Owners of marine aquariums of 1,000 to 3,000 l need a protein skimmer: a device that carries dissolved waste out of the water as foam and collects it in a cup. It stands in the sump, the open tank of sea water in the cabinet under the aquarium, and runs day and night in a living room.

The owner sets the foam wetter or drier by hand from above the water, and the setting must hold. Every few days the cup is drained, or taken off and washed, with the skimmer left in place. Lime and slime settle everywhere, so the pump and the skimmer's inside must open for cleaning. Some owners feed ozone through a 6 mm hose.

A three-phase 24 V controller with its own power supply already exists. The skimmer ends at a three-pole plug for it. The maker sells other skimmer sizes and would like them to share the pump.

| Target or limit | Value |
|---|---|
| Yearly volume | 300 |
| Sump water depth | 180 to 230 mm |
| Floor space, with hoses and plug | at most 550 x 500 mm |
| Cabinet height, including opening and removing the cup | at most 700 mm |
| Dry mass, without controller | at most 10 kg |
| Power | 24 V, at most 70 W |
| Air drawn at full power | at least 2,000 l/h |
| Water treated at full power | at least 6,000 l/h |
| Waste held | at least 3 l |
| Noise at 1 m | at most 45 dB(A) |
| Submerged electrics | IP68 |
| Outward hand pull on anything standing beside the body | 100 N |
| Works cost | at most 600 euro |

The designer's answer:

**What the cabinet and the sump decide**

The pump could stand under the body or beside it. It is about 106 mm tall over its lugs. Under the body, it would raise the height needed to lift off the lid from 621 to 727 mm, past the 700 mm limit. It would also put the outlet's centre at 208 mm, above the lowest water. I stand it beside the body, where the whole takes 490 mm of the 550 allowed.

**A body wide enough to let bubbles go**

The mixture enters under a perforated plate, rises inside a cone, and the water turns down outside it to the outlet. That downward flow must be slower than the bubbles rise. I expect about 3,300 l/h of water. Between the cone's top, 147 mm across, and a 240 mm bore it falls at 33 mm/s (0.92 l/s over 28,200 mm²), and at the outlet's upper edge, where the cone is wider, at about 38 mm/s. A half-millimetre bubble rises at roughly 50 mm/s. A 200 mm tube with the same wall and cone top would give 81 mm/s and carry bubbles out, so the body is a 250 mm tube.

The body, cone, shoulder and riser are clear acrylic, so that the owner sees the water level and the foam. Walls are 5 mm on the body and 3 mm on the cup; base, cup floor and lid are 10 mm PVC plates. A 10 mm body wall with 15 mm plates would add about 2.6 kg to an estimated 7.9 kg and break the mass limit.

**Setting the foam from above the water**

A valve on the outlet would have its handle about 80 to 130 mm under water. An overflow pipe at the skimmer's own level would drop water 120 to 170 mm into the sump, and be heard. Instead, a 50 mm PVC pipe, the wedge pipe, stands in a bought tee and is turned from above. Its end is cut at 50 degrees. Half a turn swings the long side across the tee's 45 mm port, from 1,590 mm² open to shut but for 0.25 mm of play all round.

To hold water at 350 mm, in the shoulder, the outlet must build 170 mm of head over the shallowest sump. At 3,300 l/h that takes about 840 mm² (0.92 l/s at 1.1 m/s). Over the deepest sump it takes about 1,000 mm². Both lie inside the range.

A holder on the body guides the pipe at 324 mm and carries a scale. A titanium thumb screw clamps the pipe, and a pin stops it at both ends. The air hose runs up inside the pipe, so the stops also keep it from winding up.

The 100 N pull acts near the silencer's top, 515 mm up. The holder then takes 100 x (515 - 160) / (324 - 160) = 216 N. The pipe is weakest at its hose window: 15.3 N·m over 4,100 mm³ is 3.7 MPa, low for PVC.

**Air without an air pump**

Air stones clog and need a second machine. I let the water pump draw its own air through a nozzle with an 18 mm throat. At 3,300 l/h the throat runs at 3.6 m/s, which lowers the pressure by 6.6 kPa; the deepest intake has only 1.8 kPa of water over it. A 64 mm wheel with 42 pins chops the air at about 3,000 rpm. A capped side port on the nozzle takes ozone. Ozone left in the air would slip out into the room round a loose lid, so a soft O-ring in the lid's groove seals it on the cup wall, whose upper end is turned to size. The lid's vents still need an activated carbon filter that passes 2,000 l/h at no more than 100 Pa. That pressure lifts the lid with 4.9 N (over 48,700 mm²), and the lid's weight of 8.2 N holds it down. Before release, the filter's bed and housing have to be worked out and tried in the cup's damp air, and the ozone beside the cabinet has to be measured. The model doesn't have the filter yet.

The narrowest air passage is 7 mm, where 2,000 l/h runs at 14 m/s. That hisses, so the air first passes a two-chamber silencer on top of the wedge pipe. A silicone sleeve and four silicone feet keep the pump's vibration from the body.

**A motor that lives under water**

A shaft seal would wear and let salt water in. The stator is potted in epoxy, and the magnet rotor runs wet in a closed well, on two ceramic bearings flushed with sea water. At 60 W and 3,000 rpm the torque is at most 0.19 N·m, carried to the wheel by two flats on the shaft. Three screws free the volute; rotor, front bearing and wheel then pull out.

**A cup that drains in place**

The annulus between cup and riser holds 29,100 mm² x 121 mm = 3.5 l. A swivelling drain with a plug empties it into a jug. The cup unscrews in about four turns of an M164 x 4 thread. A plain pilot centres it, and a soft O-ring squeezed 14% seals it.

**Where the money goes**

At 300 a year I put injection moulds only where cutting would be slow: volute, motor housing, rear cover, rotor well and needle wheel. If a simple tool costs 5,000 euro, five tools spread over 1,500 pumps add 17 euro each, and less if other skimmer sizes share the pump. Six large tools for body, cup and plates, at perhaps 20,000 euro each, would add 80 euro.

So the large pieces come from stock:
- Tubes are sawn, and their seated ends turned to size, because cast tube strays by 1 mm in diameter.
- Plates are routed from sheet.
- Cone and shoulder are heat-formed from sheet, with no undercut.
- Neck ring, cup collar, silencer ends and nozzle are turned.

The motor set, bearings, tee, drain elbow, air hose, caps, rubber feet, O-rings, gland, pump plug and all screws but the thumb screw are bought. Metal in contact with sea water is titanium.

**Putting it together**

The posts go into the base, the bubble plate is screwed on them and the cone cemented to it. The body, with its holder, is lowered over this and cemented to the plate's rim. Stubs, tee, shoulder and neck ring follow, then the wedge pipe and its screw. The pump is built and potted separately and joined by the sleeve. Air hose, silencer, cup and lid come last.

For cleaning, a long screwdriver reaches the three plate screws through neck and cone, and the base pulls off.

**Check against the brief**

- Sump depth: the port lies under water at 180 mm and the throttle's range suffices by calculation; to be tested.
- Floor space: 490 x 411 mm with the air hose and 490 x 445 mm with the plug laid behind the pump, at a middle setting of the pipe; to be tested at both stops, where the hose bulges differently.
- Height: met, 575 mm standing and 621 mm with the lid lifted clear, against 700 mm. An ozone filter on the lid may add at most 79 mm.
- Mass: estimated at 7.9 kg; to be tested.
- Power: met, 24 V and a rated 60 W of the 70 W allowed.
- Air: to be tested.
- Water: missed. I estimate 3,300 l/h against 6,000. At 6,000 l/h the throat alone would take 37 W (22 kPa x 1.67 l/s). I keep it narrow for the sake of the air. Reaching 6,000 l/h takes a wider throat, outlet and body, since the water would fall at 59 mm/s (1.67 l/s over 28,200 mm²) and carry bubbles out, and over the deepest sump the outlet would need about 1,800 mm² against 1,590. That costs floor space and mass, so before release I ask the buyer: will 3,300 l/h do?
- Waste: met, 3.5 l where 3 l are asked.
- Ozone: the port is there, but the need is missed until the lid's vents have their carbon filter.
- Noise and IP68: to be tested.
- Running day and night: bearing wear and the heat of the potted winding aren't shown; an endurance run has to settle both.
- Shared pump: it is a separate unit on a 32 mm spigot; which other sizes its flow suits has to be worked out.
- Hand pull: pipe stress is low; the body wall at the holder and at the outlet is to be tested. Unless a second hand steadies the body, the skimmer tips before the pull reaches 100 N. It stands free, as sump skimmers do, because the rim of an owner's sump may not bear such a pull. So the 100 N is missed unless the body is held. The buyer still has to say whether an instruction to hold it will do; if not, the body needs a bracket to the cabinet. A wider base alone won't do: with the dry skimmer at the full 10 kg, it would have to reach 525 mm out (51.5 N·m over 98 N). The pump's sleeve has no clamp: its grip is to be tested at the same pull, and a clamp added if it slips.
- Cost: not costed yet; parts and labour have to be priced against the 600 euro before release. Stock tube and sheet, and only five injection moulds, serve it.
- Volume: the processes suit 300 a year.

Some weak spots stay open. The shut outlet still leaks into the sump. The air hose has to bend with the pipe through its half turn, and whether the clamped pipe holds its setting against the hose is to be tested. The drain hose must be bent past the wedge pipe by hand when it swings out to the jug. Plate and cone are cemented in and can only be cleaned in place. A brush through the neck must reach the narrow foot of the gap round the cone; if a trial shows that it can't, plate and cone have to be made to come out downward with the base, since the cone is too wide for the neck.

design.py (build123d, millimetres) builds the pieces and their assembly, and ends with product, the parts list, where each made piece names the folder of its shop programs. Part 1 of 2:

FILE: design.py
"""In-sump needle wheel protein skimmer, size 250, with its 24 V pump."""
from math import acos, cos, degrees, radians, sin, tan

from build123d import *


# Plates and tubes
PLATE_D, PLATE_T, EDGE_R, GROOVE = 270, 10, 1.5, 3
GLUE, TUBE_GAP, NIPPLE_PLAY = 0.1, 0.2, 0.3  # cement gaps: between machined faces, round a pipe as bought, and across a small tube's hole
CAST_OFF, CAST_WALL_OFF = 1, 0.5  # cast tube strays so far in diameter and wall: its seated end is turned to the least diameter
BREAK = 0.5
THIN_CORD, THIN_GROOVE_W = 2, 2.65
BODY_D, BODY_WALL, BODY_TOP = 250, 5, 338
BODY_BORE, BODY_BORE_TOP, BODY_SOCKET, BODY_SOCKET_L = 242, 56, 246, 4  # bored for the bubble plate and the shoulder
BASE_GROOVE, BASE_PLAY, BASE_SEAL = 7, 0.3, 246
FOOT_Z, BODY_FOOT_D = PLATE_T - BASE_GROOVE, BODY_D - CAST_OFF
BASE_GROOVE_D, BASE_GROOVE_W = BODY_FOOT_D + 2 * BASE_PLAY, (BODY_FOOT_D - BODY_BORE) / 2 + 2 * BASE_PLAY
BODY_GLAND_D = BASE_GROOVE_D - 2 * 0.85 * THIN_CORD
NOTCH_R, NOTCH_FROM, NOTCH_CORNER = 55, 128, 6
INLET_ANGLES = (180, 90)  # pump, spare
INLET_D, INLET_WALL, INLET_Z, INLET_FROM, INLET_L = 32, 2.4, 30, 119, 40  # metric PVC pipe d32
BEAD_L, BEAD_H, BEAD_NECK = 4, 0.7, 8  # sleeve and cap draw in behind the bead
CAP_L, CAP_WALL, CAP_BORE = 30, 5, 30
SLEEVE_L, SLEEVE_WALL, SLEEVE_FROM = 75, 4, 139  # drawn unstretched and without its waist
SLEEVE_BORE = 30  # it grips both 32 mm spigots by stretch, with no clamp

# Bubble plate and formed cones
BUBBLE_D, BUBBLE_T, BUBBLE_Z = BODY_BORE - 2 * GLUE, 5, 50
HOLE_D, RING_STEP, RINGS = 6, 20, 5
POST_D, POST_CIRCLE, POST_ANGLE, POSTS, POST_TAP = 14, 66, 30, 3, 17  # a long screwdriver reaches the screws through neck and cone
M6, M6_PITCH, M6_CLEAR, CHEESE_D, CHEESE_H, CHEESE_L, CHEESE_SLOT = 6, 1, 6.6, 10, 3.9, 20, 1.6  # ISO 1207
FORM_RUN = 8  # the forming tool runs on past both trim lines
CONE_H, CONE_WALL = 144, 3.2
CONE_SEAT_D, CONE_SEAT_W, CONE_SEAT = 233.5, 5, 1
CONE_LINE, CONE_BENDS = [(117, -FORM_RUN), (75, 72), (70, CONE_H + FORM_RUN)], [150]
SHOULDER_Z, SHOULDER_H, SHOULDER_WALL = BODY_TOP - BODY_SOCKET_L + GLUE, 50, 3.8
SHOULDER_LINE, SHOULDER_BENDS = [(119.2, -FORM_RUN), (118, 8), (72.5, 28), (70.5, SHOULDER_H + FORM_RUN)], [4, 22]

# Neck and cup
NECK_Z, NECK_D, NECK_H, NECK_FLANGE, NECK_BORE = 379, 180, 27, 7, 142
NECK_SOCKET, NECK_SOCKET_SLOPE = 151, 0.06
CUP_THREAD, CUP_PITCH, THREAD_PLAY, RELIEF_W, RELIEF_DEPTH = 164, 4, 0.3, 4.5, 2.8
SEAL_BORE, CORD, SEAL_W = 148, 2.5, 3.3
SEAL_DEPTH = 0.86 * CORD  # a light squeeze on a soft ring, so that hands seat the cup
COLLAR_D = 184
COLLAR_DEPTH, COLLAR_PILOT, COLLAR_SPIGOT = 19, 3.5, 4  # the plain pilot centres the cup before its thread starts
FLOOR_Z, LID_Z = 414, 565
CUP_WALL, RISER_D, RISER_TOP, RING_D, RING_H = 3, 150, 545, 190, 42
CUP_FOOT = FLOOR_Z + PLATE_T - GROOVE
COLLAR_Z = NECK_Z + NECK_H - COLLAR_DEPTH
LID_PLAY = 1  # inside the thickest cup wall
LID_GROOVE = (BASE_GROOVE_D, CUP_WALL + CAST_WALL_OFF + LID_PLAY)  # as wide and deep as the base's, for an O-ring
LID_SEAL, LID_GLAND_D = 248.5, BODY_FOOT_D + 2 * 0.85 * THIN_CORD
CUP_GROOVE, RING_GROOVE = ((d - CAST_OFF + 2 * GLUE, CUP_WALL + CAST_WALL_OFF + GLUE + TUBE_GAP) for d in (BODY_D, RING_D))
RISER_FOOT_D = RISER_D - CAST_OFF
VENT_D, VENT_MOUTH, VENT_CIRCLE, VENT_ANGLE, VENTS = 8, 12, 107, 64, 4
BADGE_D, BADGE_T, BADGE_GAP = 70, 2, 1.5

# Drain
DRAIN_D, DRAIN_WALL, DRAIN_CIRCLE, DRAIN_ANGLE, DRAIN_WAY, DRAIN_DROP = 10, 1.5, 113, 237, -17, 22
DRAIN_PLAY, DRAIN_HEAD_D, DRAIN_HEAD = 0.2, 11.5, 1.5  # head and elbow keep the swivel in the floor
FINE_CORD, FINE_GROOVE_W, FINE_DEPTH = 1.5, 2, 1.2
ELBOW_D, ELBOW_LEG, ELBOW_SOCKET = 13, 28, 10
DRAIN_HOSE_FROM, DRAIN_HOSE_L, DRAIN_HOSE_BORE, DRAIN_HOSE_WALL = 7, 99, 9, 2.5
PLUG_D, PLUG_HEAD, PLUG_L = 17, 9, 16

# Outlet, wedge pipe and holder
PIPE_D, PIPE_WALL, PIPE_Y, PIPE_TOP, PIPE_PLAY = 50, 3.7, -177, 419, 0.4  # metric PVC pipe d50, the heavy wall for the locking screw's tip
PIPE_POSE, PIPE_OPEN, PIPE_SHUT = 200, 70, -110
WEDGE_ANGLE, WEDGE_RISE = 50, 54
TEE_D, TEE_L, TEE_Z, TEE_BRANCH, GATE_D, GATE_Z = 60, 116, 102, 52, 9, 35
TEE_SOCKET_D, TEE_SOCKET, TEE_BORE, TEE_PORT = 50.2, 31, 47, 45  # cement sockets d50 to ISO 727
TEE_LEDGE = TEE_L / 2 - TEE_SOCKET
JOURNAL_D, NOSE_D = TEE_SOCKET_D - PIPE_PLAY, TEE_BORE - BREAK  # the pipe's end is turned to run in the tee's socket and bore
OUTLET_L, OUTLET_WALL = 32, 2.4
PIPE_FOOT, WEDGE_MIDDLE = TEE_Z - TEE_LEDGE, WEDGE_RISE - PIPE_D / 2 * tan(radians(WEDGE_ANGLE))
WINDOW_W, WINDOW_L, WINDOW_Z = 16, 27, 286
HOLDER_Z, HOLDER_R, HOLDER_HALF, HOLDER_WAIST = 319, 37.5, 43, 15
HOLDER_MID = HOLDER_Z + PLATE_T / 2
HOLDER_SCREW_ANGLES, HOLDER_TAP = (266, 274), 17
STOP_D, STOP_FROM, STOP_L, STOP_ANGLE = 6, 21.5, 6.5, 140  # the pin that ends the pipe's half turn
RACE_R, RACE_DEPTH, KEYWAY_W, KEYWAY_R, KEYWAY_ANGLE = 31, 5, 8, 30, 90
STOP_Z = HOLDER_Z + RACE_DEPTH - 1 - STOP_D / 2
TICKS, TICK_STEP, TICK_FROM, TICK_L, TICK_W, TICK_DEPTH = 11, 15, 27, 4.5, 1, 0.5
INDEX_Z, INDEX_L = 333, 8
KNOB_D, KNOB_H, SLOT_W, LOCK_L, LOCK_TIP, LOCK_RELIEF = 20, 4, 1.5, 16, 0.7, 2
OZONE_D, OZONE_WALL, OZONE_L, OZONE_AT, GUIDE_AT, OZONE_UP = 6, 1, 32, (-27, 27), (-19, 38), 10
PORT_FROM, PORT_L, PORT_JET, PORT_CAP_L, PORT_CAP_WALL = 18, 19, 3, 9, 1
TEAT_D, TEAT_WAIST, TEAT_BALL, TEAT_H, TEAT_BORE, TEAT_DEPTH = 8.5, 6, 7, 26, 5.5, 12

# Silencer and air path
SILENCER_D, SILENCER_WALL, SILENCER_L, DISC_T, DISC_SPIGOT = 63, 3, 110, 3, 5
SILENCER_PLUG, PLUG_SEAL, PLUG_SEAL_UP, PLUG_PLAY = 40, 38, 7, 0.2
PIPE_MOUTH, SHELL_BORE = 43, 58  # bored, since the wall of extruded pipe strays by 0.6
AIR_IN_D, AIR_D, AIR_WALL, AIR_IN_OFF, AIR_IN_ANGLE, AIR_IN_UP = 12, 10, 1.5, 6, -30, 12
AIR_IN_L, BAFFLE_UP, BAFFLE_HOLE, BAFFLE_CIRCLE, BAFFLE_HOLES = 50, 38, 8, 20, 4
AIR_NIPPLE_L, AIR_SOCKET, HOSE_D, HOSE_BORE, HOSE_LAP = 38, 17, 15, 9, 20
SILENCER_SPIGOT = SHELL_BORE - 2 * GLUE
PLUG_GROOVE = PIPE_MOUTH - 2 * 0.84 * CORD
SILENCER_TOP = PIPE_TOP + SILENCER_L + 2 * DISC_T
HOSE_WAY = [(1, -176.5, 329), (-4, -178.5, 307), (-22.5, -185, 286), (-51, -200, 270), (-93, -227, 255), (-139, -239, 246), (-191, -222, 237), (-235, -163, 222), (-259, -106, 196), (-279, -47, 146)]

# Pump: z runs forward along the shaft from the face between volute and motor, y is up
PUMP_X, PUMP_Z, DRAFT = -301, 52, 1
OUT_Y, OUT_Z = INLET_Z - PUMP_Z, 20
VOLUTE_R, FRONT_R, VOLUTE_L, RIM_R, RIM_H, WALL = 46, 43.5, 39, 40.5, 2, 3
SEAT_R, SEAT_L, ROOM_R = 42, 6.5, 41
EYE_D, EYE_FROM, EYE_TO = 32, 29, 40
OUT_NECK_D, OUT_D, OUT_FROM, OUT_TO, OUT_PITCH = 36, 44, 56, 80, 2  # the thread is drawn as rings
OUT_BORE, OUT_SOCKET, OUT_SOCKET_L = 26, 35, 21
LUG_ANGLES, LUG_W, LUG_R, LUG_L, LUG_CIRCLE, LUG_SEAT, LUG_TAP = (0, 90, 180), 15, 53.5, 20, 48, 8, 21.5
M4, M4_PITCH, M4_CLEAR, M4_BORE, M4_SINK = 4, 0.7, 4.5, 7.5, 9.2
FLANGE_R, MOTOR_R, MOTOR_L, MOTOR_STEP = 45, 38, 88, 34
MOTOR_LUG_W = 11  # narrower than the volute's lugs
RIB_W, RIB_H, FIN_W, FIN_TIP, FIN_H, FIN_L = 13, 1.5, 6, 1.5, 7.5, 64
BOSS_D, BOSS_X, BOSS_ZS, BOSS_TAP = 9, 21, (-44, -76), 10.2
COVER_L = 6
COVER_SPIGOT, GLAND_D, GLAND_PITCH, GLAND_Y, GLAND_L = 4, 12, 1.5, -20, 8
WELL_R, WELL_L, WELL_WALL, WELL_FACE, PILOT_R = 15, 56, 1.6, 3.4, 40
BUSH_D, BUSH_L, SHAFT_D, SHAFT_FLATS, END_PLAY, HUB_D = 12, 8, 6, 4.5, 0.3, 11
BUSH_SEAT, BUSH_PLAY, BUSH_SEAL, BUSH_FLUTE, HOOK_ROOM = BUSH_D + GLUE, 0.1, 9.5, 1, 3
SHAFT_BORE, SHAFT_TIP, CLIP_GROOVE, CLIP_D, CLIP_T = 1.5, 2.5, 4, 9, 0.7  # E-clip DIN 6799 4
CLIP_PLAY = 0.15  # between the needle wheel's hub and the clip's groove
CABLE_D, CONNECTOR_D, CONNECTOR_L, CONNECTOR_AT = 6, 16, 44, (-300, 190)  # the 2 m lead is drawn short
BEARING_T, BEARING_SPIGOT, FLUSH_D, FLUSH_CIRCLE, FLUSH_HOLES = 2.8, 7, 3, 10, 3
STATOR_D, STATOR_BORE, MAGNET_D, STATOR_FROM, STATOR_L = 70.4, (32.6, 33.2), 27, -52, 36
SLOT_D, SLOT_CIRCLE, SLOTS = 6, 27, 6
WHEEL_D, WHEEL_Z, WHEEL_HUB, PIN_D, PIN_L, PIN_RINGS = 64, 8, 10, 3, 16, {16: 10, 22: 14, 28: 18}
NOZZLE_D, NOZZLE_L, NOZZLE_EDGE, FUNNEL_D, FUNNEL_L, THROAT_D, THROAT_L = 56, 22, 4, 40, 7, 18, 2
MIXER_D, PORT_Z, NOZZLE_POSE, OZONE_ANGLE = 24, 7, 77, 41
NOZZLE_PLAY, NOZZLE_GROOVE_D, BEARING_GROOVE_D = 0.2, 29, 26.8
VOLUTE_SEAL, NOZZLE_SEAL, BEARING_SEAL = 79, 28.5, 26.5  # O-ring bores
ADAPTER_D, ADAPTER_T, ADAPTER_L = 40, 6, 25
SOLE_W, SOLE_TAIL, SOLE_T, SOLE_FRONT, SOLE_WAIST, SOLE_BACK, SOLE_CORNER = 97, 60, 5, -19, 30, 106, 7
CHANNEL_W, CHANNEL_END, CHANNEL_DEPTH = 34, 46, 3
FEET_AT = [(-40, -8), (40, -8), (-20, 80), (20, 80)]
PAD_D, PAD_H, STEM_D, NUB_D, NUB_H = 10, 3, 5, 6.5, 3.5

UP = (Align.CENTER, Align.CENTER, Align.MIN)
DOWN = (Align.CENTER, Align.CENTER, Align.MAX)
FLIP = Rot(180, 0, 0)
SLOPE = tan(radians(DRAFT))


def polar(r, angle):
    return r * cos(radians(angle)), r * sin(radians(angle))


def radial(angle, r=0, z=0):
    """A place whose z axis points outward at that angle."""
    return Rot(0, 0, angle) * Pos(r, 0, z) * Rot(0, 90, 0)


def half_section(*points):
    """A half section through (radius, z) points, to revolve about Z."""
    return Face(Wire.make_polygon([(r, 0, z) for r, z in points]))


def rims(part, d, z=None):
    """The round edges of one diameter, at one height if given."""
    return [e for e in part.edges().filter_by(GeomType.CIRCLE) if abs(2 * e.radius - d) < 1e-3 and (z is None or abs(e.arc_center.Z - z) < 1e-3)]


def tube(d, wall, length):
    with BuildPart() as p:
        with BuildSketch():
            Circle(d / 2)
            Circle(d / 2 - wall, mode=Mode.SUBTRACT)
        extrude(amount=length)
    return p.part


def cast_tube(d, length, seat):
    """A tube of the cup, turned to size where it enters its seat."""
    with BuildPart() as p:
        add(tube(d, CUP_WALL, length))
        add(tube(d, CAST_OFF / 2, seat + BREAK), mode=Mode.SUBTRACT)
    return p.part


def tapped(d, pitch, depth):
    """A blind thread toward -Z, with its core hole two pitches deeper."""
    core, floor = (d - pitch) / 2, -depth - 2 * pitch
    return revolve(half_section((0, 0), (d / 2, 0), (d / 2, -depth), (core, -depth), (core, floor), (0, floor - 0.6 * core)), Axis.Z)


def form_line(line, bends):
    """The inside of a heat-formed cone."""
    with BuildLine(Plane.XZ) as curve:
        FilletPolyline(*line, radius=bends)
    return curve.wire()


def formed(line, bends, wall, height):
    inside = form_line(line, bends)
    with BuildPart() as p:
        with BuildSketch(Plane.XZ):
            with BuildLine():
                add(Plane.XZ.to_local_coords(inside))
                offset(amount=wall, side=Side.RIGHT)
            make_face()
        revolve(axis=Axis.Z)
        Cylinder(BODY_D, height, align=UP, mode=Mode.INTERSECT)
    return p.part


# Body

def make_base_plate():
    with BuildPart() as p:
        with BuildSketch() as outline:
            Circle(PLATE_D / 2)
            with Locations([polar(NOTCH_FROM + NOTCH_R, angle) for angle in INLET_ANGLES]):  # a notch under each inlet
                Circle(NOTCH_R, mode=Mode.SUBTRACT)
            fillet(outline.vertices().filter_by(lambda v: v.X < PLATE_D / 4), NOTCH_CORNER)
        extrude(amount=PLATE_T)
        fillet(p.edges().group_by(Axis.Z)[-1], EDGE_R)
        with Locations((0, 0, FOOT_Z)):
            add(tube(BASE_GROOVE_D, BASE_GROOVE_W, BASE_GROOVE), mode=Mode.SUBTRACT)
            with PolarLocations(POST_CIRCLE, POSTS, POST_ANGLE):
                Cylinder(POST_D / 2 + TUBE_GAP, BASE_GROOVE, align=UP, mode=Mode.SUBTRACT)
        chamfer(rims(p, BASE_GROOVE_D, PLATE_T), 2 * BASE_PLAY)  # leads the O-ring in
    return p.part


BODY_PORTS = [*((angle, INLET_Z, INLET_D + 2 * TUBE_GAP) for angle in INLET_ANGLES), (270, TEE_Z, PIPE_D + 2 * TUBE_GAP)]


def make_body_tube():
    length = BODY_TOP - FOOT_Z
    with BuildPart() as p:
        add(tube(BODY_D, BODY_WALL, length))
        add(tube(BODY_D, CAST_OFF / 2, BASE_GROOVE + BREAK), mode=Mode.SUBTRACT)
        Cylinder(BODY_BORE / 2, BODY_BORE_TOP - FOOT_Z, align=UP, mode=Mode.SUBTRACT)
        chamfer(rims(p, BODY_FOOT_D, 0) + rims(p, BODY_BORE, 0), BREAK)
        with Locations((0, 0, (BASE_GROOVE - THIN_GROOVE_W) / 2)):  # the base's O-ring
            add(tube(BODY_FOOT_D, (BODY_FOOT_D - BODY_GLAND_D) / 2, THIN_GROOVE_W), mode=Mode.SUBTRACT)
        with Locations((0, 0, length)):
            Cylinder(BODY_SOCKET / 2, BODY_SOCKET_L, align=DOWN, mode=Mode.SUBTRACT)
        for angle, z, d in [*BODY_PORTS, *((angle, HOLDER_MID, M6_CLEAR) for angle in HOLDER_SCREW_ANGLES)]:
            with Locations(radial(angle, 0, z - FOOT_Z)):
                Cylinder(d / 2, BODY_D, align=UP, mode=Mode.SUBTRACT)
    return p.part


def make_shoulder():
    return formed(SHOULDER_LINE, SHOULDER_BENDS, SHOULDER_WALL, SHOULDER_H)


def make_inner_cone():
    return formed(CONE_LINE, CONE_BENDS, CONE_WALL, CONE_H)


def make_neck_ring():
    socket = SHOULDER_Z + SHOULDER_H + GLUE - NECK_Z
    with BuildPart() as p:
        Cylinder(NECK_D / 2, NECK_FLANGE, align=UP)
        Cylinder(CUP_THREAD / 2, NECK_H, align=UP)
        Cylinder(NECK_BORE / 2, NECK_H, align=UP, mode=Mode.SUBTRACT)
        Cone(NECK_SOCKET / 2 + socket * NECK_SOCKET_SLOPE, NECK_SOCKET / 2, socket, align=UP, mode=Mode.SUBTRACT)
        chamfer(rims(p, CUP_THREAD, NECK_H), RELIEF_DEPTH)
        chamfer(rims(p, NECK_D), BREAK)
        with Locations((0, 0, NECK_FLANGE)):
            add(tube(CUP_THREAD, RELIEF_DEPTH, RELIEF_W), mode=Mode.SUBTRACT)
        with Locations((0, 0, NECK_H - SEAL_DEPTH)):
            add(tube(SEAL_BORE + 2 * SEAL_W, SEAL_W, SEAL_DEPTH), mode=Mode.SUBTRACT)
    return p.part


BUBBLE_HOLES = [(0, 0), *(polar(ring * RING_STEP, (k + (ring % 2 == 0) / 2) * 60 / ring) for ring in range(1, RINGS + 1) for k in range(6 * ring))]


def make_bubble_plate():
    with BuildPart() as p:
        with BuildSketch():
            Circle(BUBBLE_D / 2)
            with Locations(BUBBLE_HOLES):
                Circle(HOLE_D / 2, mode=Mode.SUBTRACT)
            with PolarLocations(POST_CIRCLE, POSTS, POST_ANGLE):
                Circle(M6_CLEAR / 2, mode=Mode.SUBTRACT)
        extrude(amount=BUBBLE_T)
        with Locations((0, 0, BUBBLE_T - CONE_SEAT)):
            add(tube(CONE_SEAT_D, CONE_SEAT_W, CONE_SEAT), mode=Mode.SUBTRACT)
    return p.part


def make_post():
    hole = tapped(M6, M6_PITCH, POST_TAP)
    with BuildPart() as p:
        Cylinder(POST_D / 2, BUBBLE_Z - FOOT_Z, align=DOWN)
        chamfer(p.edges().filter_by(GeomType.CIRCLE), BREAK)
        add(hole, mode=Mode.SUBTRACT)
    return p.part


def make_inlet_stub():
    with BuildPart() as p:
        add(tube(INLET_D, INLET_WALL, INLET_L))
        chamfer(rims(p, INLET_D, INLET_L), BEAD_H)
        with Locations((0, 0, INLET_L - BEAD_L - BEAD_NECK)):
            add(tube(INLET_D, BEAD_H, BEAD_NECK), mode=Mode.SUBTRACT)
    return p.part


def make_cap(bore, wall, length):
    """Bought, and drawn unstretched."""
    with BuildPart() as p:
        Cylinder(bore / 2 + wall, length, align=DOWN)
        fillet(p.edges().sort_by(Axis.Z)[-1], wall)
        with Locations((0, 0, -wall)):
            Cylinder(bore / 2, length, align=DOWN, mode=Mode.SUBTRACT)
    return p.part


# Cup

def make_collar():
    top = FLOOR_Z - COLLAR_Z
    with BuildPart() as p:
        Cylinder(COLLAR_D / 2, top, align=UP)
        Cylinder(RISER_FOOT_D / 2, top + COLLAR_SPIGOT, align=UP)
        Cylinder(RISER_D / 2 - CUP_WALL, top + COLLAR_SPIGOT, align=UP, mode=Mode.SUBTRACT)
        Cylinder(CUP_THREAD / 2, COLLAR_DEPTH, align=UP, mode=Mode.SUBTRACT)
        Cylinder(CUP_THREAD / 2 + BREAK, COLLAR_PILOT, align=UP, mode=Mode.SUBTRACT)
        chamfer(rims(p, COLLAR_D, 0) + rims(p, CUP_THREAD + 2 * BREAK, 0), BREAK)
        with Locations((0, 0, COLLAR_DEPTH)):  # thread relief
            Cylinder(CUP_THREAD / 2 + BREAK, RELIEF_W, align=DOWN, mode=Mode.SUBTRACT)
    return p.part


def make_cup_floor():
    with BuildPart() as p:
        Cylinder(PLATE_D / 2, PLATE_T, align=UP)
        fillet(p.edges().filter_by(GeomType.CIRCLE), EDGE_R)
        Hole(RISER_FOOT_D / 2 + GLUE)
        with Locations(polar(DRAIN_CIRCLE, DRAIN_ANGLE)):
            Cylinder(DRAIN_D / 2 + FINE_DEPTH, FINE_GROOVE_W, align=UP, mode=Mode.SUBTRACT)  # the swivel's O-ring
            with Locations((0, 0, PLATE_T)):
                CounterBoreHole((DRAIN_D + DRAIN_PLAY) / 2, (DRAIN_HEAD_D + DRAIN_PLAY) / 2, DRAIN_HEAD)
        with Locations((0, 0, PLATE_T - GROOVE)):
            add(tube(*CUP_GROOVE, GROOVE), mode=Mode.SUBTRACT)
    return p.part

def make_cup_wall():
    """Its upper end is turned too, for the lid's O-ring."""
    length = LID_Z + BASE_GROOVE - CUP_FOOT
    with BuildPart() as p:
        add(cast_tube(BODY_D, length, GROOVE))
        with Locations((0, 0, length - BASE_GROOVE - BREAK)):
            add(tube(BODY_D, CAST_OFF / 2, BASE_GROOVE + BREAK), mode=Mode.SUBTRACT)
        chamfer(rims(p, BODY_FOOT_D, length), BREAK)  # leads into the O-ring
    return p.part


def make_riser():
    return cast_tube(RISER_D, RISER_TOP - FLOOR_Z - COLLAR_SPIGOT, PLATE_T - COLLAR_SPIGOT)


def make_lid():
    with BuildPart() as p:
        Cylinder(PLATE_D / 2, PLATE_T, align=UP)
        fillet(p.edges().filter_by(GeomType.CIRCLE), EDGE_R)
        add(tube(*LID_GROOVE, BASE_GROOVE), mode=Mode.SUBTRACT)
        with Locations((0, 0, (BASE_GROOVE - THIN_GROOVE_W) / 2)):  # the lid's O-ring
            add(tube(LID_GLAND_D, THIN_CORD, THIN_GROOVE_W), mode=Mode.SUBTRACT)
        add(tube(*RING_GROOVE, GROOVE), mode=Mode.SUBTRACT)
        with Locations((0, 0, PLATE_T)):
            Hole((BADGE_D + BADGE_GAP) / 2, BADGE_T)
            with PolarLocations(VENT_CIRCLE, VENTS, VENT_ANGLE):
                CounterSinkHole(VENT_D / 2, VENT_MOUTH / 2, counter_sink_angle=90)
    return p.part


def make_foam_ring():
    return cast_tube(RING_D, RING_H, GROOVE)


def make_badge():
    with BuildPart() as p:
        Cylinder(BADGE_D / 2, BADGE_T, align=UP)
    return p.part

def make_drain_nipple():
    length = PLATE_T + DRAIN_PLAY + ELBOW_SOCKET
    with BuildPart() as p:
        Cylinder(DRAIN_D / 2, length, align=DOWN)
        Cylinder(DRAIN_HEAD_D / 2, DRAIN_HEAD, align=DOWN)
        chamfer(rims(p, DRAIN_D, -length), BREAK)
        Hole(DRAIN_D / 2 - DRAIN_WALL)
    return p.part


def make_drain_elbow():
    """Bought: a 10 mm cement socket above, a hose tail along X."""
    with BuildPart() as p:
        Cylinder(ELBOW_D / 2, DRAIN_DROP + ELBOW_D / 2, align=DOWN)
        fillet(p.edges().sort_by(Axis.Z)[0], ELBOW_D / 3)
        Cylinder(ELBOW_D / 2 + DRAIN_WALL, DRAIN_WALL, align=DOWN)
        with Locations(radial(0, 0, -DRAIN_DROP)):
            Cylinder(DRAIN_D / 2, ELBOW_LEG, align=UP)
            Cylinder(DRAIN_D / 2 - DRAIN_WALL, ELBOW_LEG, align=UP, mode=Mode.SUBTRACT)
        Hole((DRAIN_D + GLUE) / 2, ELBOW_SOCKET)
        Hole(DRAIN_D / 2 - DRAIN_WALL + GLUE, DRAIN_DROP + DRAIN_D / 2 - 1)
    return p.part


def make_drain_hose():
    return tube(DRAIN_HOSE_BORE + 2 * DRAIN_HOSE_WALL, DRAIN_HOSE_WALL, DRAIN_HOSE_L)


def make_drain_plug():
    with BuildPart() as p:
        Cylinder(PLUG_D / 2, PLUG_HEAD, align=UP)
        Cylinder(DRAIN_D / 2, PLUG_L, align=DOWN)
        chamfer(rims(p, PLUG_D), BREAK)
        chamfer(rims(p, DRAIN_D, -PLUG_L), DRAIN_WALL)
    return p.part


# Level control

def make_tee():
    """Bought: a pressure fitting with three cement sockets; its branch is drawn as sawn back to the body"""
    with BuildPart() as p:
        Cylinder(TEE_D / 2, TEE_L)
        fillet(p.edges().filter_by(GeomType.CIRCLE), 1)
        with Locations(radial(90)):
            Cylinder(TEE_D / 2 - BREAK, TEE_BRANCH, align=UP)
            Cylinder(TEE_PORT / 2, TEE_BRANCH, align=UP, mode=Mode.SUBTRACT)
        Hole(TEE_BORE / 2)
        with Locations(Pos(0, 0, TEE_LEDGE), FLIP * Pos(0, 0, TEE_LEDGE), radial(90, TEE_LEDGE)):
            Cylinder(TEE_SOCKET_D / 2, TEE_SOCKET, align=UP, mode=Mode.SUBTRACT)
        chamfer(rims(p, TEE_SOCKET_D, TEE_L / 2) + rims(p, TEE_SOCKET_D, -TEE_L / 2), 1)
        with Locations(radial(270, TEE_D / 2 + BREAK, GATE_Z)):  # gate pad, dimpled
            Cylinder(GATE_D / 2, 3 * BREAK, align=DOWN)
            Cone(GATE_D / 8, GATE_D / 3, BREAK, align=DOWN, mode=Mode.SUBTRACT)
    return p.part


def make_outlet_stub():
    return tube(PIPE_D, OUTLET_WALL, OUTLET_L)


STOP_PLACE = radial(STOP_ANGLE - PIPE_POSE, 0, STOP_Z - PIPE_FOOT)


def make_wedge_pipe():
    """The long side of the slanted end and the hose window lie toward +X, the index line toward +Y."""
    length = PIPE_TOP - PIPE_FOOT
    with BuildPart() as p:
        add(tube(PIPE_D, PIPE_WALL, length))
        add(tube(PIPE_D, (PIPE_D - JOURNAL_D) / 2, TEE_LEDGE + TEE_L / 2), mode=Mode.SUBTRACT)
        add(tube(PIPE_D, (PIPE_D - NOSE_D) / 2, 2 * TEE_LEDGE), mode=Mode.SUBTRACT)  # its shoulder stands on the socket's floor
        with Locations((0, 0, length)):
            Cylinder(PIPE_MOUTH / 2, SILENCER_PLUG + 1, align=DOWN, mode=Mode.SUBTRACT)
            Cone(PIPE_MOUTH / 2, PIPE_MOUTH / 2 + 2 * BREAK, 4 * BREAK, align=DOWN, mode=Mode.SUBTRACT)  # leads the silencer's O-ring in
        with Locations(STOP_PLACE):
            Cylinder((STOP_D + NIPPLE_PLAY) / 2, PIPE_D, align=UP, mode=Mode.SUBTRACT)
        split(bisect_by=Plane(Pos(0, 0, WEDGE_MIDDLE) * Rot(0, WEDGE_ANGLE, 0)))
        with BuildSketch(Plane.YZ):
            with Locations((0, WINDOW_Z - PIPE_FOOT)):
                SlotOverall(WINDOW_L, WINDOW_W, rotation=90)
        extrude(amount=PIPE_D, mode=Mode.SUBTRACT)
        with BuildSketch(Plane.XZ.offset(TICK_DEPTH - PIPE_D / 2)):
            with Locations((0, INDEX_Z + INDEX_L / 2 - PIPE_FOOT)):
                SlotCenterToCenter(INDEX_L, TICK_W, rotation=90)
        extrude(amount=-1, mode=Mode.SUBTRACT)
    return p.part


def make_stop_pin():
    with BuildPart() as p:
        Cylinder(STOP_D / 2, STOP_L, align=UP)
    return p.part


def stop_race():
    """The recess under the holder in which the stop pin swings from shut to open."""
    with BuildSketch() as s:
        Circle(RACE_R)
        split(bisect_by=Plane.YZ.offset(-STOP_D / 2))
        fillet(s.vertices().group_by(Axis.X)[0], STOP_D / 2)
    return Rot(0, 0, STOP_ANGLE + (PIPE_OPEN + PIPE_SHUT) / 2) * s.sketch


def stop_keyway():
    """The pin passes here when the pipe is lifted out."""
    return Rot(0, 0, KEYWAY_ANGLE) * Pos(KEYWAY_R - KEYWAY_W, 0) * RectangleRounded(2 * KEYWAY_W, KEYWAY_W, STOP_D / 2)


HOLDER_SCREWS = [Pos(0, -PIPE_Y) * radial(angle, BODY_D / 2, PLATE_T / 2) for angle in HOLDER_SCREW_ANGLES]
TICK_ANGLES = [270 + (k - TICKS // 2) * TICK_STEP for k in range(TICKS)]


def make_pipe_holder():
    """About the pipe's axis; the body lies toward +Y."""
    holes = [place * Pos(0, 0, -1) * FLIP * tapped(M6, M6_PITCH, HOLDER_TAP + 1) for place in HOLDER_SCREWS]
    race, keyway = stop_race(), stop_keyway()
    tip = (HOLDER_HALF, -PIPE_Y - (BODY_D ** 2 / 4 - HOLDER_HALF ** 2) ** 0.5)
    with BuildPart() as p:
        with BuildSketch():
            with BuildLine():
                CenterArc((0, 0), HOLDER_R, 180, 180)
                side = [Line((HOLDER_R, 0), (HOLDER_R, HOLDER_WAIST)), TangentArc((HOLDER_R, HOLDER_WAIST), tip, tangent=(0, 1))]
                mirror(side, Plane.YZ)
                RadiusArc(tip, (-tip[0], tip[1]), BODY_D / 2)
            make_face()
            Circle((PIPE_D + PIPE_PLAY) / 2, mode=Mode.SUBTRACT)
            add(keyway, mode=Mode.SUBTRACT)
            with Locations(OZONE_AT, GUIDE_AT):
                Circle((OZONE_D + NIPPLE_PLAY) / 2, mode=Mode.SUBTRACT)
        extrude(amount=PLATE_T)
        fillet(p.faces().sort_by(Axis.Z)[-1].outer_wire().edges().sort_by(Axis.Y)[:-1], EDGE_R)  # the cemented face keeps its full height
        extrude(race, RACE_DEPTH, dir=(0, 0, 1), mode=Mode.SUBTRACT)
        with BuildSketch(Plane.XY.offset(PLATE_T)):
            with PolarLocations(TICK_FROM + TICK_L / 2, TICKS, TICK_ANGLES[0], TICKS * TICK_STEP):
                SlotCenterToCenter(TICK_L, TICK_W)
        extrude(amount=-TICK_DEPTH, mode=Mode.SUBTRACT)
        with Locations(radial(0, 0, PLATE_T / 2)):
            Cylinder(M6 / 2, PIPE_D, align=UP, mode=Mode.SUBTRACT)
        add(holes, mode=Mode.SUBTRACT)
    return p.part


def make_locking_screw():
    with BuildPart() as p:
        Cylinder(KNOB_D / 2, KNOB_H, align=UP)  # knurled rim
        Cylinder(M6 / 2, LOCK_L, align=DOWN)
        chamfer(rims(p, KNOB_D), BREAK)
        chamfer(rims(p, M6, -LOCK_L), LOCK_TIP)
        add(Pos(0, 0, -LOCK_RELIEF) * tube(M6, LOCK_TIP, LOCK_RELIEF), mode=Mode.SUBTRACT)
        with Locations((0, 0, KNOB_H)):
            Box(SLOT_W, KNOB_D, SLOT_W, align=DOWN, mode=Mode.SUBTRACT)
    return p.part


def make_ozone_nipple():
    return tube(OZONE_D, OZONE_WALL, OZONE_L)


def make_ozone_port():
    return tube(OZONE_D, OZONE_WALL, PORT_L)


def make_ozone_cap():
    ball = TEAT_H - TEAT_BALL / 2
    with BuildPart() as p:
        with BuildSketch(Plane.XZ):
            with BuildLine():
                Polyline((0, TEAT_H), (0, 0), (TEAT_D / 2, 0), (TEAT_D / 2, TEAT_H / 2))
                Spline((TEAT_D / 2, TEAT_H / 2), (TEAT_WAIST / 2, ball - TEAT_BALL / 2), (TEAT_BALL / 2, ball), tangents=[(0, 1), (0, 1)])
                CenterArc((0, ball), TEAT_BALL / 2, 0, 90)
            make_face()
        revolve(axis=Axis.Z)
        Cylinder(TEAT_BORE / 2, TEAT_DEPTH, align=UP, mode=Mode.SUBTRACT)
    return p.part


# Air path

def make_silencer_shell():
    """Bored from both ends; the baffle lies on the upper bore's ledge."""
    with BuildPart() as p:
        add(tube(SILENCER_D, SILENCER_WALL, SILENCER_L))
        Cylinder(SHELL_BORE / 2, DISC_SPIGOT + 1, align=UP, mode=Mode.SUBTRACT)
        with Locations((0, 0, BAFFLE_UP - DISC_T)):
            Cylinder(SHELL_BORE / 2, SILENCER_L, align=UP, mode=Mode.SUBTRACT)
    return p.part


def make_silencer_top():
    with BuildPart() as p:
        Cylinder(SILENCER_D / 2, DISC_T, align=UP)
        Cylinder(SILENCER_SPIGOT / 2, DISC_SPIGOT, align=DOWN)
        chamfer(rims(p, SILENCER_D, DISC_T) + rims(p, SILENCER_SPIGOT, -DISC_SPIGOT), BREAK)
        with Locations((AIR_IN_OFF, 0)):
            Hole((AIR_IN_D + NIPPLE_PLAY) / 2)
    return p.part


def make_silencer_bottom():
    plug = PIPE_MOUTH - PLUG_PLAY
    with BuildPart() as p:
        Cylinder(SILENCER_D / 2, DISC_T, align=UP)
        Cylinder(SILENCER_SPIGOT / 2, DISC_T + DISC_SPIGOT, align=UP)
        Cylinder(plug / 2, SILENCER_PLUG, align=DOWN)
        chamfer(rims(p, SILENCER_SPIGOT, DISC_T + DISC_SPIGOT) + rims(p, SILENCER_D, 0) + rims(p, plug, -SILENCER_PLUG), BREAK)
        Hole(HOSE_BORE / 2 - BREAK)
        with Locations((0, 0, -SILENCER_PLUG)):
            Cylinder((AIR_D + NIPPLE_PLAY) / 2, AIR_SOCKET, align=UP, mode=Mode.SUBTRACT)
        with Locations((0, 0, PLUG_SEAL_UP - SILENCER_PLUG - SEAL_W / 2)):
            add(tube(plug, (plug - PLUG_GROOVE) / 2, SEAL_W), mode=Mode.SUBTRACT)
    return p.part


def make_air_inlet():
    return tube(AIR_IN_D, AIR_WALL, AIR_IN_L)


def make_baffle():
    """Splits the silencer into two chambers, with no straight way through."""
    with BuildPart() as p:
        Cylinder(SILENCER_SPIGOT / 2, DISC_T, align=UP)
        with PolarLocations(BAFFLE_CIRCLE, BAFFLE_HOLES):
            Hole(BAFFLE_HOLE / 2)
    return p.part


def make_air_nipple():
    return tube(AIR_D, AIR_WALL, AIR_NIPPLE_L)


def make_air_hose(upper, lower):
    """Bought by the metre; upper and lower are the mouths of the two nipples, z outward."""
    start, end = ([(mouth * Pos(0, 0, k * HOSE_LAP / 2)).position for k in range(-2, 2)] for mouth in (upper, lower))
    with BuildPart() as p:
        with BuildLine():
            Spline(*start, *HOSE_WAY, *end[::-1], tangents=[upper.z_axis.direction, -lower.z_axis.direction])
        with BuildSketch(Plane(upper * Pos(0, 0, -HOSE_LAP))):
            Circle(HOSE_D / 2)
            Circle(HOSE_BORE / 2, mode=Mode.SUBTRACT)
        sweep()
    return p.part


# Pump

def lugs(width, start):
    """The screw lugs, widest at start and drafted toward the rear."""
    with BuildPart() as p:
        with BuildSketch(Plane.XY.offset(start)):
            for angle in LUG_ANGLES:
                with Locations(Rot(0, 0, angle) * Pos(LUG_R - LUG_W / 2, 0)):
                    RectangleRounded(LUG_W, width, WALL)
        extrude(amount=-LUG_L, taper=DRAFT)
    return p.part


def ribs(*ends):
    """A rib in line with each lug, between two ends of (z, height over the motor, width)."""
    with BuildPart() as p:
        for z, height, width in ends:
            with BuildSketch(Plane.XY.offset(z)):
                Rectangle(MOTOR_R + height, width, align=(Align.MIN, Align.CENTER))
        loft()
    return [Rot(0, 0, angle) * p.part for angle in LUG_ANGLES]


LUG_HOLES = [polar(LUG_CIRCLE, angle) for angle in LUG_ANGLES]
OUTLET = Pos(0, OUT_Y) * radial(0, 0, OUT_Z)
VOLUTE_FACE = VOLUTE_L - RIM_H


def volute_room():
    roof = VOLUTE_FACE - WALL
    return revolve(half_section((0, 0), (SEAT_R + BREAK, 0), (SEAT_R + SLOPE * SEAT_L / 3, BREAK), (SEAT_R - SLOPE * SEAT_L / 3, SEAT_L), (ROOM_R, SEAT_L), (ROOM_R - SLOPE * roof, roof), (EYE_D / 2 + WALL + BREAK, roof),
                           (EYE_D / 2 + WALL, EYE_FROM), (0, EYE_FROM)), Axis.Z)


def volute_outlet():
    step = OUT_TO - OUT_SOCKET_L
    return OUTLET * revolve(half_section((0, OUT_BORE / 2), (OUT_BORE / 2 - SLOPE * step / 2, OUT_BORE / 2), (OUT_BORE / 2, step), (OUT_SOCKET / 2, step),
                                    (OUT_SOCKET / 2 + SLOPE * OUT_SOCKET_L / 2, OUT_TO), (0, OUT_TO)), Axis.Z)


def volute_screw_holes():
    hole = revolve(half_section((0, 0), (M4_CLEAR / 2, 0), (M4_CLEAR / 2 + SLOPE * LUG_SEAT, LUG_SEAT), (M4_BORE / 2, LUG_SEAT),
                           (M4_BORE / 2 + SLOPE * (LUG_L - LUG_SEAT), LUG_L), (0, LUG_L)), Axis.Z)
    return [Pos(*at) * hole for at in LUG_HOLES]


def make_volute():
    rooms = [volute_room(), volute_outlet(), *volute_screw_holes()]
    crests = [(OUT_D / 2 - k % 2 * OUT_PITCH / 2, OUT_FROM + k * OUT_PITCH / 2) for k in range(2 * (OUT_TO - OUT_FROM) // OUT_PITCH + 1)]
    spout = OUTLET * revolve(half_section((0, 0), (OUT_NECK_D / 2, 0), (OUT_NECK_D / 2, OUT_FROM - BREAK), *crests, (0, OUT_TO)), Axis.Z)
    with BuildPart() as p:
        Cone(VOLUTE_R - SLOPE * OUT_Z, VOLUTE_R, OUT_Z, align=UP)
        with Locations((0, 0, OUT_Z)):
            Cone(FRONT_R, FRONT_R - SLOPE * OUT_Z, VOLUTE_L - OUT_Z, align=UP)
        add([lugs(LUG_W, OUT_Z), spout])
        with Locations((0, 0, VOLUTE_FACE)):
            Cone(RIM_R - BREAK, RIM_R, RIM_H, align=UP, mode=Mode.SUBTRACT)
            Cone(EYE_D / 2 + WALL + BREAK, EYE_D / 2 + WALL, EYE_TO - VOLUTE_FACE, align=UP)
        add(rooms, mode=Mode.SUBTRACT)
        mouth = EYE_D + 1.2 * SLOPE * (EYE_TO - EYE_FROM)
        with Locations((0, 0, EYE_FROM)):
            Cone(EYE_D / 2, mouth / 2, EYE_TO - EYE_FROM, align=UP, mode=Mode.SUBTRACT)
        chamfer(rims(p, mouth, EYE_TO), BREAK)  # leads the nozzle's O-ring in
    return p.part


BOSSES = [(x, z) for x in (-BOSS_X, BOSS_X) for z in BOSS_ZS]
SOLE_TOP = PAD_H + SOLE_T
BOSS_FACES = [Pos(x, SOLE_TOP - PUMP_Z, z) * Rot(-90, 0, 0) for x, z in BOSSES]  # z points up into each boss
HOUSING_TAPS = [*((Pos(*at) * FLIP, LUG_TAP) for at in LUG_HOLES), *((place, BOSS_TAP) for place in BOSS_FACES)]


def housing_room():
    bore = MOTOR_R - WALL
    return revolve(half_section((0, 0), (SEAT_R, 0), (SEAT_R - SLOPE * LUG_L * 0.6, 1 - LUG_L), (bore + BREAK, 1 - MOTOR_STEP), (bore, -MOTOR_L), (0, -MOTOR_L)), Axis.Z)


def make_motor_housing(drilled=True):
    room = housing_room()
    holes = [place * FLIP * tapped(M4, M4_PITCH, depth) for place, depth in HOUSING_TAPS]
    with BuildPart() as p:
        revolve(half_section((0, 0), (FLANGE_R, 0), (FLANGE_R - SLOPE * LUG_L, -LUG_L), (MOTOR_R + BREAK, -MOTOR_STEP), (MOTOR_R, -MOTOR_L), (0, -MOTOR_L)), Axis.Z)
        add(lugs(MOTOR_LUG_W, 0))
        add(ribs((-LUG_L, RIB_H + 1, RIB_W + 1), (-MOTOR_L, RIB_H, RIB_W)))
        add(ribs((-LUG_L, FIN_H, FIN_W), (-LUG_L - FIN_L, RIB_H, FIN_TIP)))  # a fin on each rib
        with Locations(BOSS_FACES):
            Cone(BOSS_D / 2, BOSS_D / 2 + SLOPE * LUG_L, LUG_L, align=UP)
        add(room, mode=Mode.SUBTRACT)
        with BuildSketch(Plane.XY.offset(-LUG_L - 2)):  # the rotor well seats on four ribs
            with PolarLocations(SEAT_R - BREAK, 4, 45):
                Rectangle(WALL, WALL)
        extrude(amount=LUG_L + 2 - WALL, taper=DRAFT)
        if drilled:
            add(holes, mode=Mode.SUBTRACT)
    return p.part

def make_rear_cover(drilled=True):
    spigot = MOTOR_R - WALL - GLUE
    with BuildPart() as p:
        Cone(MOTOR_R - SLOPE * COVER_L, MOTOR_R, COVER_L, align=DOWN)
        add(ribs((0, RIB_H, RIB_W), (-COVER_L, RIB_H - SLOPE * COVER_L, RIB_W - 2 * SLOPE * COVER_L)))
        Cone(spigot, spigot - SLOPE * COVER_SPIGOT, COVER_SPIGOT, align=UP)
        with Locations((0, 0, WALL - COVER_L)):
            Cone(spigot - 2 - BREAK, spigot - 2, COVER_L - WALL + COVER_SPIGOT, align=UP, mode=Mode.SUBTRACT)
            with Locations((0, GLAND_Y)):
                Cone(GLAND_D / 2 + WALL + BREAK, GLAND_D / 2 + WALL, GLAND_L - WALL, align=UP)
                if drilled:
                    Hole(GLAND_D / 2)
    return p.part


def well_room():
    """Behind the bush is room for a hook to draw it."""
    seat, mouth = -WELL_L - BUSH_L, BUSH_SEAT / 2 + SLOPE * BUSH_L * 0.6
    return revolve(half_section((0, WELL_FACE), (WELL_R + BREAK, WELL_FACE), (WELL_R, WELL_FACE - BREAK), (WELL_R - BREAK, -WELL_L), (mouth + BREAK, -WELL_L), (mouth, -WELL_L - 1), (BUSH_SEAT / 2, seat),
                           (SHAFT_D / 2 + 2, seat), (SHAFT_D / 2 + 1.5, seat - HOOK_ROOM), (0, seat - HOOK_ROOM)), Axis.Z)


def make_rotor_well():
    room, under, floor, end = well_room(), WELL_FACE - WALL, -WELL_L - 2, -WELL_L - BUSH_L - HOOK_ROOM - 2
    with BuildPart() as p:
        revolve(half_section((0, WELL_FACE), (PILOT_R - SLOPE * WELL_FACE, WELL_FACE), (PILOT_R, 0), (SEAT_R - GLUE, 0), (SEAT_R - GLUE, -WALL), (PILOT_R - 1.5, -WALL), (PILOT_R - 2, under),
                        (WELL_R + WELL_WALL, under), (WELL_R + WELL_WALL - BREAK, floor), (BUSH_D / 2 + 2.5, floor), (BUSH_D / 2 + 2, end), (0, end)), Axis.Z)
        add(room, mode=Mode.SUBTRACT)
    return p.part


def make_potting():
    """The resin that fills the housing round stator, well and lead."""
    inner = MOTOR_R - WALL - 1
    room, parts = housing_room(), [make_motor_housing(drilled=False), make_rotor_well(), well_room(), Pos(0, 0, STATOR_FROM) * make_stator(), Pos(0, 0, -MOTOR_L) * make_rear_cover(drilled=False)]
    with BuildPart() as p:
        add(room)
        Cylinder(PILOT_R - 1, WELL_FACE - 1, align=UP)
        with Locations((0, 0, -MOTOR_L)):
            Cylinder(inner, COVER_L - 1, align=DOWN)
        add(parts, mode=Mode.SUBTRACT)
        with Locations((0, GLAND_Y, STATOR_FROM)):
            Cylinder(CABLE_D / 2, MOTOR_L, align=DOWN, mode=Mode.SUBTRACT)
    return p.part


FRONT_BUSH = WELL_FACE - BEARING_SPIGOT

def make_bearing_plate():
    spigot = 2 * (WELL_R - GLUE)
    with BuildPart() as p:
        Cylinder(SEAT_R - 2 * GLUE, BEARING_T, align=UP)
        Cylinder(spigot / 2, BEARING_SPIGOT, align=DOWN)
        chamfer(rims(p, spigot, -BEARING_SPIGOT), BREAK)
        Hole(SHAFT_D / 2 + 1)
        with Locations((0, 0, -BEARING_SPIGOT)):
            Cylinder(BUSH_SEAT / 2, BUSH_L, align=UP, mode=Mode.SUBTRACT)
        chamfer(rims(p, BUSH_SEAT, -BEARING_SPIGOT), BREAK)
        with Locations((0, 0, -(BEARING_SPIGOT + THIN_GROOVE_W) / 2)):  # an O-ring centres the plate and keeps it from turning
            add(tube(spigot, (spigot - BEARING_GROOVE_D) / 2, THIN_GROOVE_W), mode=Mode.SUBTRACT)
        with PolarLocations(FLUSH_CIRCLE, FLUSH_HOLES):  # water enters the well here and leaves by the hollow shaft
            Hole(FLUSH_D / 2)
    return p.part


def double_d(d, flats):
    """The two flats by which the shaft drives the needle wheel."""
    with BuildSketch() as s:
        Circle(d / 2)
        Rectangle(flats, 2 * d, mode=Mode.INTERSECT)
    return s.sketch


def make_needle_wheel():
    bore = double_d(SHAFT_D + GLUE / 2, SHAFT_FLATS + GLUE / 2)
    with BuildPart() as p:
        Cylinder(WHEEL_D / 2, WALL, align=UP)
        with Locations((0, 0, WALL)):
            Cone(HUB_D / 2 + BREAK, HUB_D / 2, WHEEL_HUB - WALL, align=UP)
            for r, count in PIN_RINGS.items():
                with PolarLocations(r, count):
                    Cone(PIN_D / 2, PIN_D / 2 - SLOPE * PIN_L, PIN_L, align=UP)
        extrude(bore, WHEEL_HUB, taper=-0.6 * DRAFT, mode=Mode.SUBTRACT)
    return p.part


NOZZLE_HOLES = ((0, AIR_D + NIPPLE_PLAY, 0), (OZONE_ANGLE, OZONE_D + NIPPLE_PLAY, PORT_FROM), (OZONE_ANGLE, PORT_JET, 0))  # angle, diameter, radius at which it ends


def make_nozzle():
    spigot, back, throat = EYE_D - NOZZLE_PLAY, EYE_FROM - EYE_TO, NOZZLE_L - FUNNEL_L
    with BuildPart() as p:
        Cylinder(NOZZLE_D / 2, NOZZLE_L, align=UP)
        Cylinder(spigot / 2, -back, align=DOWN)
        fillet(rims(p, NOZZLE_D, NOZZLE_L), NOZZLE_EDGE)
        chamfer(rims(p, spigot, back) + rims(p, NOZZLE_D, 0), BREAK)
        revolve(half_section((0, NOZZLE_L), (FUNNEL_D / 2, NOZZLE_L), (THROAT_D / 2, throat), (THROAT_D / 2, throat - THROAT_L),
                        (MIXER_D / 2, throat - THROAT_L), (MIXER_D / 2, back), (0, back)), Axis.Z, mode=Mode.SUBTRACT)
        fillet(rims(p, FUNNEL_D), 3 * NOZZLE_EDGE)
        fillet(rims(p, THROAT_D, throat), WALL)
        with Locations((0, 0, (back - THIN_GROOVE_W) / 2)):
            add(tube(spigot, (spigot - NOZZLE_GROOVE_D) / 2, THIN_GROOVE_W), mode=Mode.SUBTRACT)
        for angle, d, r in NOZZLE_HOLES:
            with Locations(radial(angle, r, PORT_Z)):
                Cylinder(d / 2, NOZZLE_D, align=UP, mode=Mode.SUBTRACT)
                Cone(0, d / 2, 0.3 * d, align=DOWN, mode=Mode.SUBTRACT)  # the drill's point
    return p.part


def make_adapter():
    with BuildPart() as p:
        Cylinder(ADAPTER_D / 2, ADAPTER_T, align=UP)
        Cylinder(INLET_D / 2, ADAPTER_T + ADAPTER_L, align=UP)
        Cylinder((OUT_SOCKET - GLUE) / 2, OUT_SOCKET_L - 1, align=DOWN)
        chamfer(rims(p, INLET_D, ADAPTER_T + ADAPTER_L) + rims(p, OUT_SOCKET - GLUE, 1 - OUT_SOCKET_L), 1)
        Hole(OUT_BORE / 2)
    return p.part


def make_sleeve():
    return tube(SLEEVE_BORE + 2 * SLEEVE_WALL, SLEEVE_WALL, SLEEVE_L)


SOLE_SCREWS = [(x, OUT_Z - z) for x, z in BOSSES]


def make_foot_plate():
    taper_end = SOLE_WAIST + (SOLE_W - SOLE_TAIL) / 2
    side = [(SOLE_W / 2, SOLE_FRONT), (SOLE_W / 2, SOLE_WAIST), (SOLE_TAIL / 2, taper_end), (SOLE_TAIL / 2, SOLE_BACK)]
    with BuildPart() as p:
        with BuildSketch() as outline:
            Polygon(*side, *((-x, y) for x, y in side[::-1]), align=None)
            fillet(outline.vertices(), SOLE_CORNER)
        extrude(amount=SOLE_T)
        fillet(p.edges().group_by(Axis.Z)[-1], EDGE_R)
        with BuildSketch(Plane.XY.offset(SOLE_T)):  # the volute dips into this channel, and slides out along it
            RectangleRounded(CHANNEL_W, 2 * CHANNEL_END, SOLE_CORNER)
        extrude(amount=-CHANNEL_DEPTH, mode=Mode.SUBTRACT)
        with Locations(FEET_AT):
            Hole(STEM_D / 2)
        with Locations([Pos(x, y) * FLIP for x, y in SOLE_SCREWS]):
            CounterSinkHole(M4_CLEAR / 2, M4_SINK / 2, counter_sink_angle=90)
    return p.part


def make_rubber_foot():
    with BuildPart() as p:
        Cylinder(PAD_D / 2, PAD_H, align=UP)
        Cylinder(STEM_D / 2, SOLE_TOP, align=UP)
        with Locations((0, 0, SOLE_TOP)):
            Cone(NUB_D / 2, NUB_D / 4, NUB_H, align=UP)
        fillet([p.edges().sort_by(Axis.Z)[k] for k in (0, -1)], 1)
    return p.part


# Bought parts

def make_stator():
    with BuildPart() as p:
        Cylinder(STATOR_D / 2, STATOR_L, align=UP)
        Cone(STATOR_BORE[0] / 2, STATOR_BORE[1] / 2, STATOR_L, align=UP, mode=Mode.SUBTRACT)
        with PolarLocations(SLOT_CIRCLE, SLOTS):  # the resin runs down between the coils
            Hole(SLOT_D / 2)
    return p.part


def make_magnet_rotor():
    flats, back = double_d(SHAFT_D, SHAFT_FLATS), -WELL_L - BUSH_L - 1
    with BuildPart() as p:
        for d, start, end in ((SHAFT_D, back, WHEEL_Z), (HUB_D - 1, END_PLAY - WELL_L, FRONT_BUSH - END_PLAY), (MAGNET_D, STATOR_FROM, STATOR_FROM + STATOR_L)):
            with Locations((0, 0, start)):
                Cylinder(d / 2, end - start, align=UP)
        chamfer(rims(p, SHAFT_D, back), 2 * BREAK)
        extrude(Pos(0, 0, WHEEL_Z) * flats, WHEEL_HUB + SHAFT_TIP)
        with Locations((0, 0, WHEEL_Z + WHEEL_HUB + CLIP_PLAY)):
            add(tube(HUB_D, (HUB_D - CLIP_GROOVE) / 2, CLIP_T + GLUE / 2), mode=Mode.SUBTRACT)
        Hole(SHAFT_BORE / 2)
    return p.part


def make_bush():
    with BuildPart() as p:
        add(tube(BUSH_D, (BUSH_D - SHAFT_D - BUSH_PLAY) / 2, BUSH_L))
        chamfer(rims(p, SHAFT_D + BUSH_PLAY), BREAK)
        with Locations((0, 0, (BUSH_L - FINE_GROOVE_W) / 2)):
            add(tube(BUSH_D, FINE_DEPTH - GLUE / 2, FINE_GROOVE_W), mode=Mode.SUBTRACT)
        with PolarLocations(SHAFT_D / 2, 2):  # flutes for the flushing water
            Hole(BUSH_FLUTE / 2)
    return p.part


def make_clip():
    with BuildPart() as p:
        add(tube(CLIP_D, (CLIP_D - CLIP_GROOVE) / 2, CLIP_T))
        Box(CLIP_D, 0.84 * CLIP_GROOVE, CLIP_D, align=(Align.MIN, Align.CENTER, Align.CENTER), mode=Mode.SUBTRACT)
    return p.part


def make_o_ring(bore, cord):
    with BuildPart() as p:
        Torus((bore + cord) / 2, cord / 2)
    return p.part


def make_cheese_screw():
    with BuildPart() as p:
        Cylinder(CHEESE_D / 2, CHEESE_H, align=UP)
        fillet(p.edges().sort_by(Axis.Z)[-1], BREAK)
        Cylinder(M6 / 2, CHEESE_L, align=DOWN)
        with Locations((0, 0, CHEESE_H)):
            Box(CHEESE_D, CHEESE_SLOT, CHEESE_SLOT, align=DOWN, mode=Mode.SUBTRACT)
    return p.part


def make_socket_screw(length, sunk=False):
    """M4: ISO 4762, or ISO 10642 if sunk."""
    with BuildPart() as p:
        Cylinder(M4 / 2, length, align=DOWN)
        if sunk:
            Cone(M4 / 2, 4.48, 2.48, align=DOWN)
        else:
            Cylinder(3.5, M4, align=UP)
        with BuildSketch(Plane.XY.offset(0 if sunk else M4)):
            RegularPolygon(1.25 if sunk else 1.5, 6, major_radius=False)
        extrude(amount=-1.8, mode=Mode.SUBTRACT)
    return p.part


def make_gland():
    with BuildPart() as p:
        with BuildSketch():
            RegularPolygon(7.5, 6, major_radius=False)
        extrude(amount=3.5)
        revolve(half_section((0, -GLAND_L), (6, -GLAND_L), (6, 5.5), (8.4, 5.5), (8.4, 16), (6, 22), (0, 22)), Axis.Z)
        Hole(CABLE_D / 2)
    return p.part


def make_pump_plug():
    with BuildPart() as p:
        Cone(CABLE_D / 2 + 1, CONNECTOR_D / 2 - 2, CONNECTOR_L / 2, align=UP)
        with Locations((0, 0, CONNECTOR_L / 2)):
            Cylinder(CONNECTOR_D / 2, CONNECTOR_L / 2, align=UP)
        with Locations((0, 0, CONNECTOR_L)):
            Hole(CONNECTOR_D / 2 - 2, 8)
            with PolarLocations(3, 3):
                Cylinder(0.75, 8, align=DOWN)
    return p.part


if __name__ == "__main__":
    pump = Pos(PUMP_X, OUT_Z, PUMP_Z) * Rot(90, 0, 0)
    nozzle = pump * Pos(0, 0, EYE_TO) * Rot(0, 0, NOZZLE_POSE)
    air_nipple = nozzle * radial(0, MIXER_D / 2, PORT_Z)
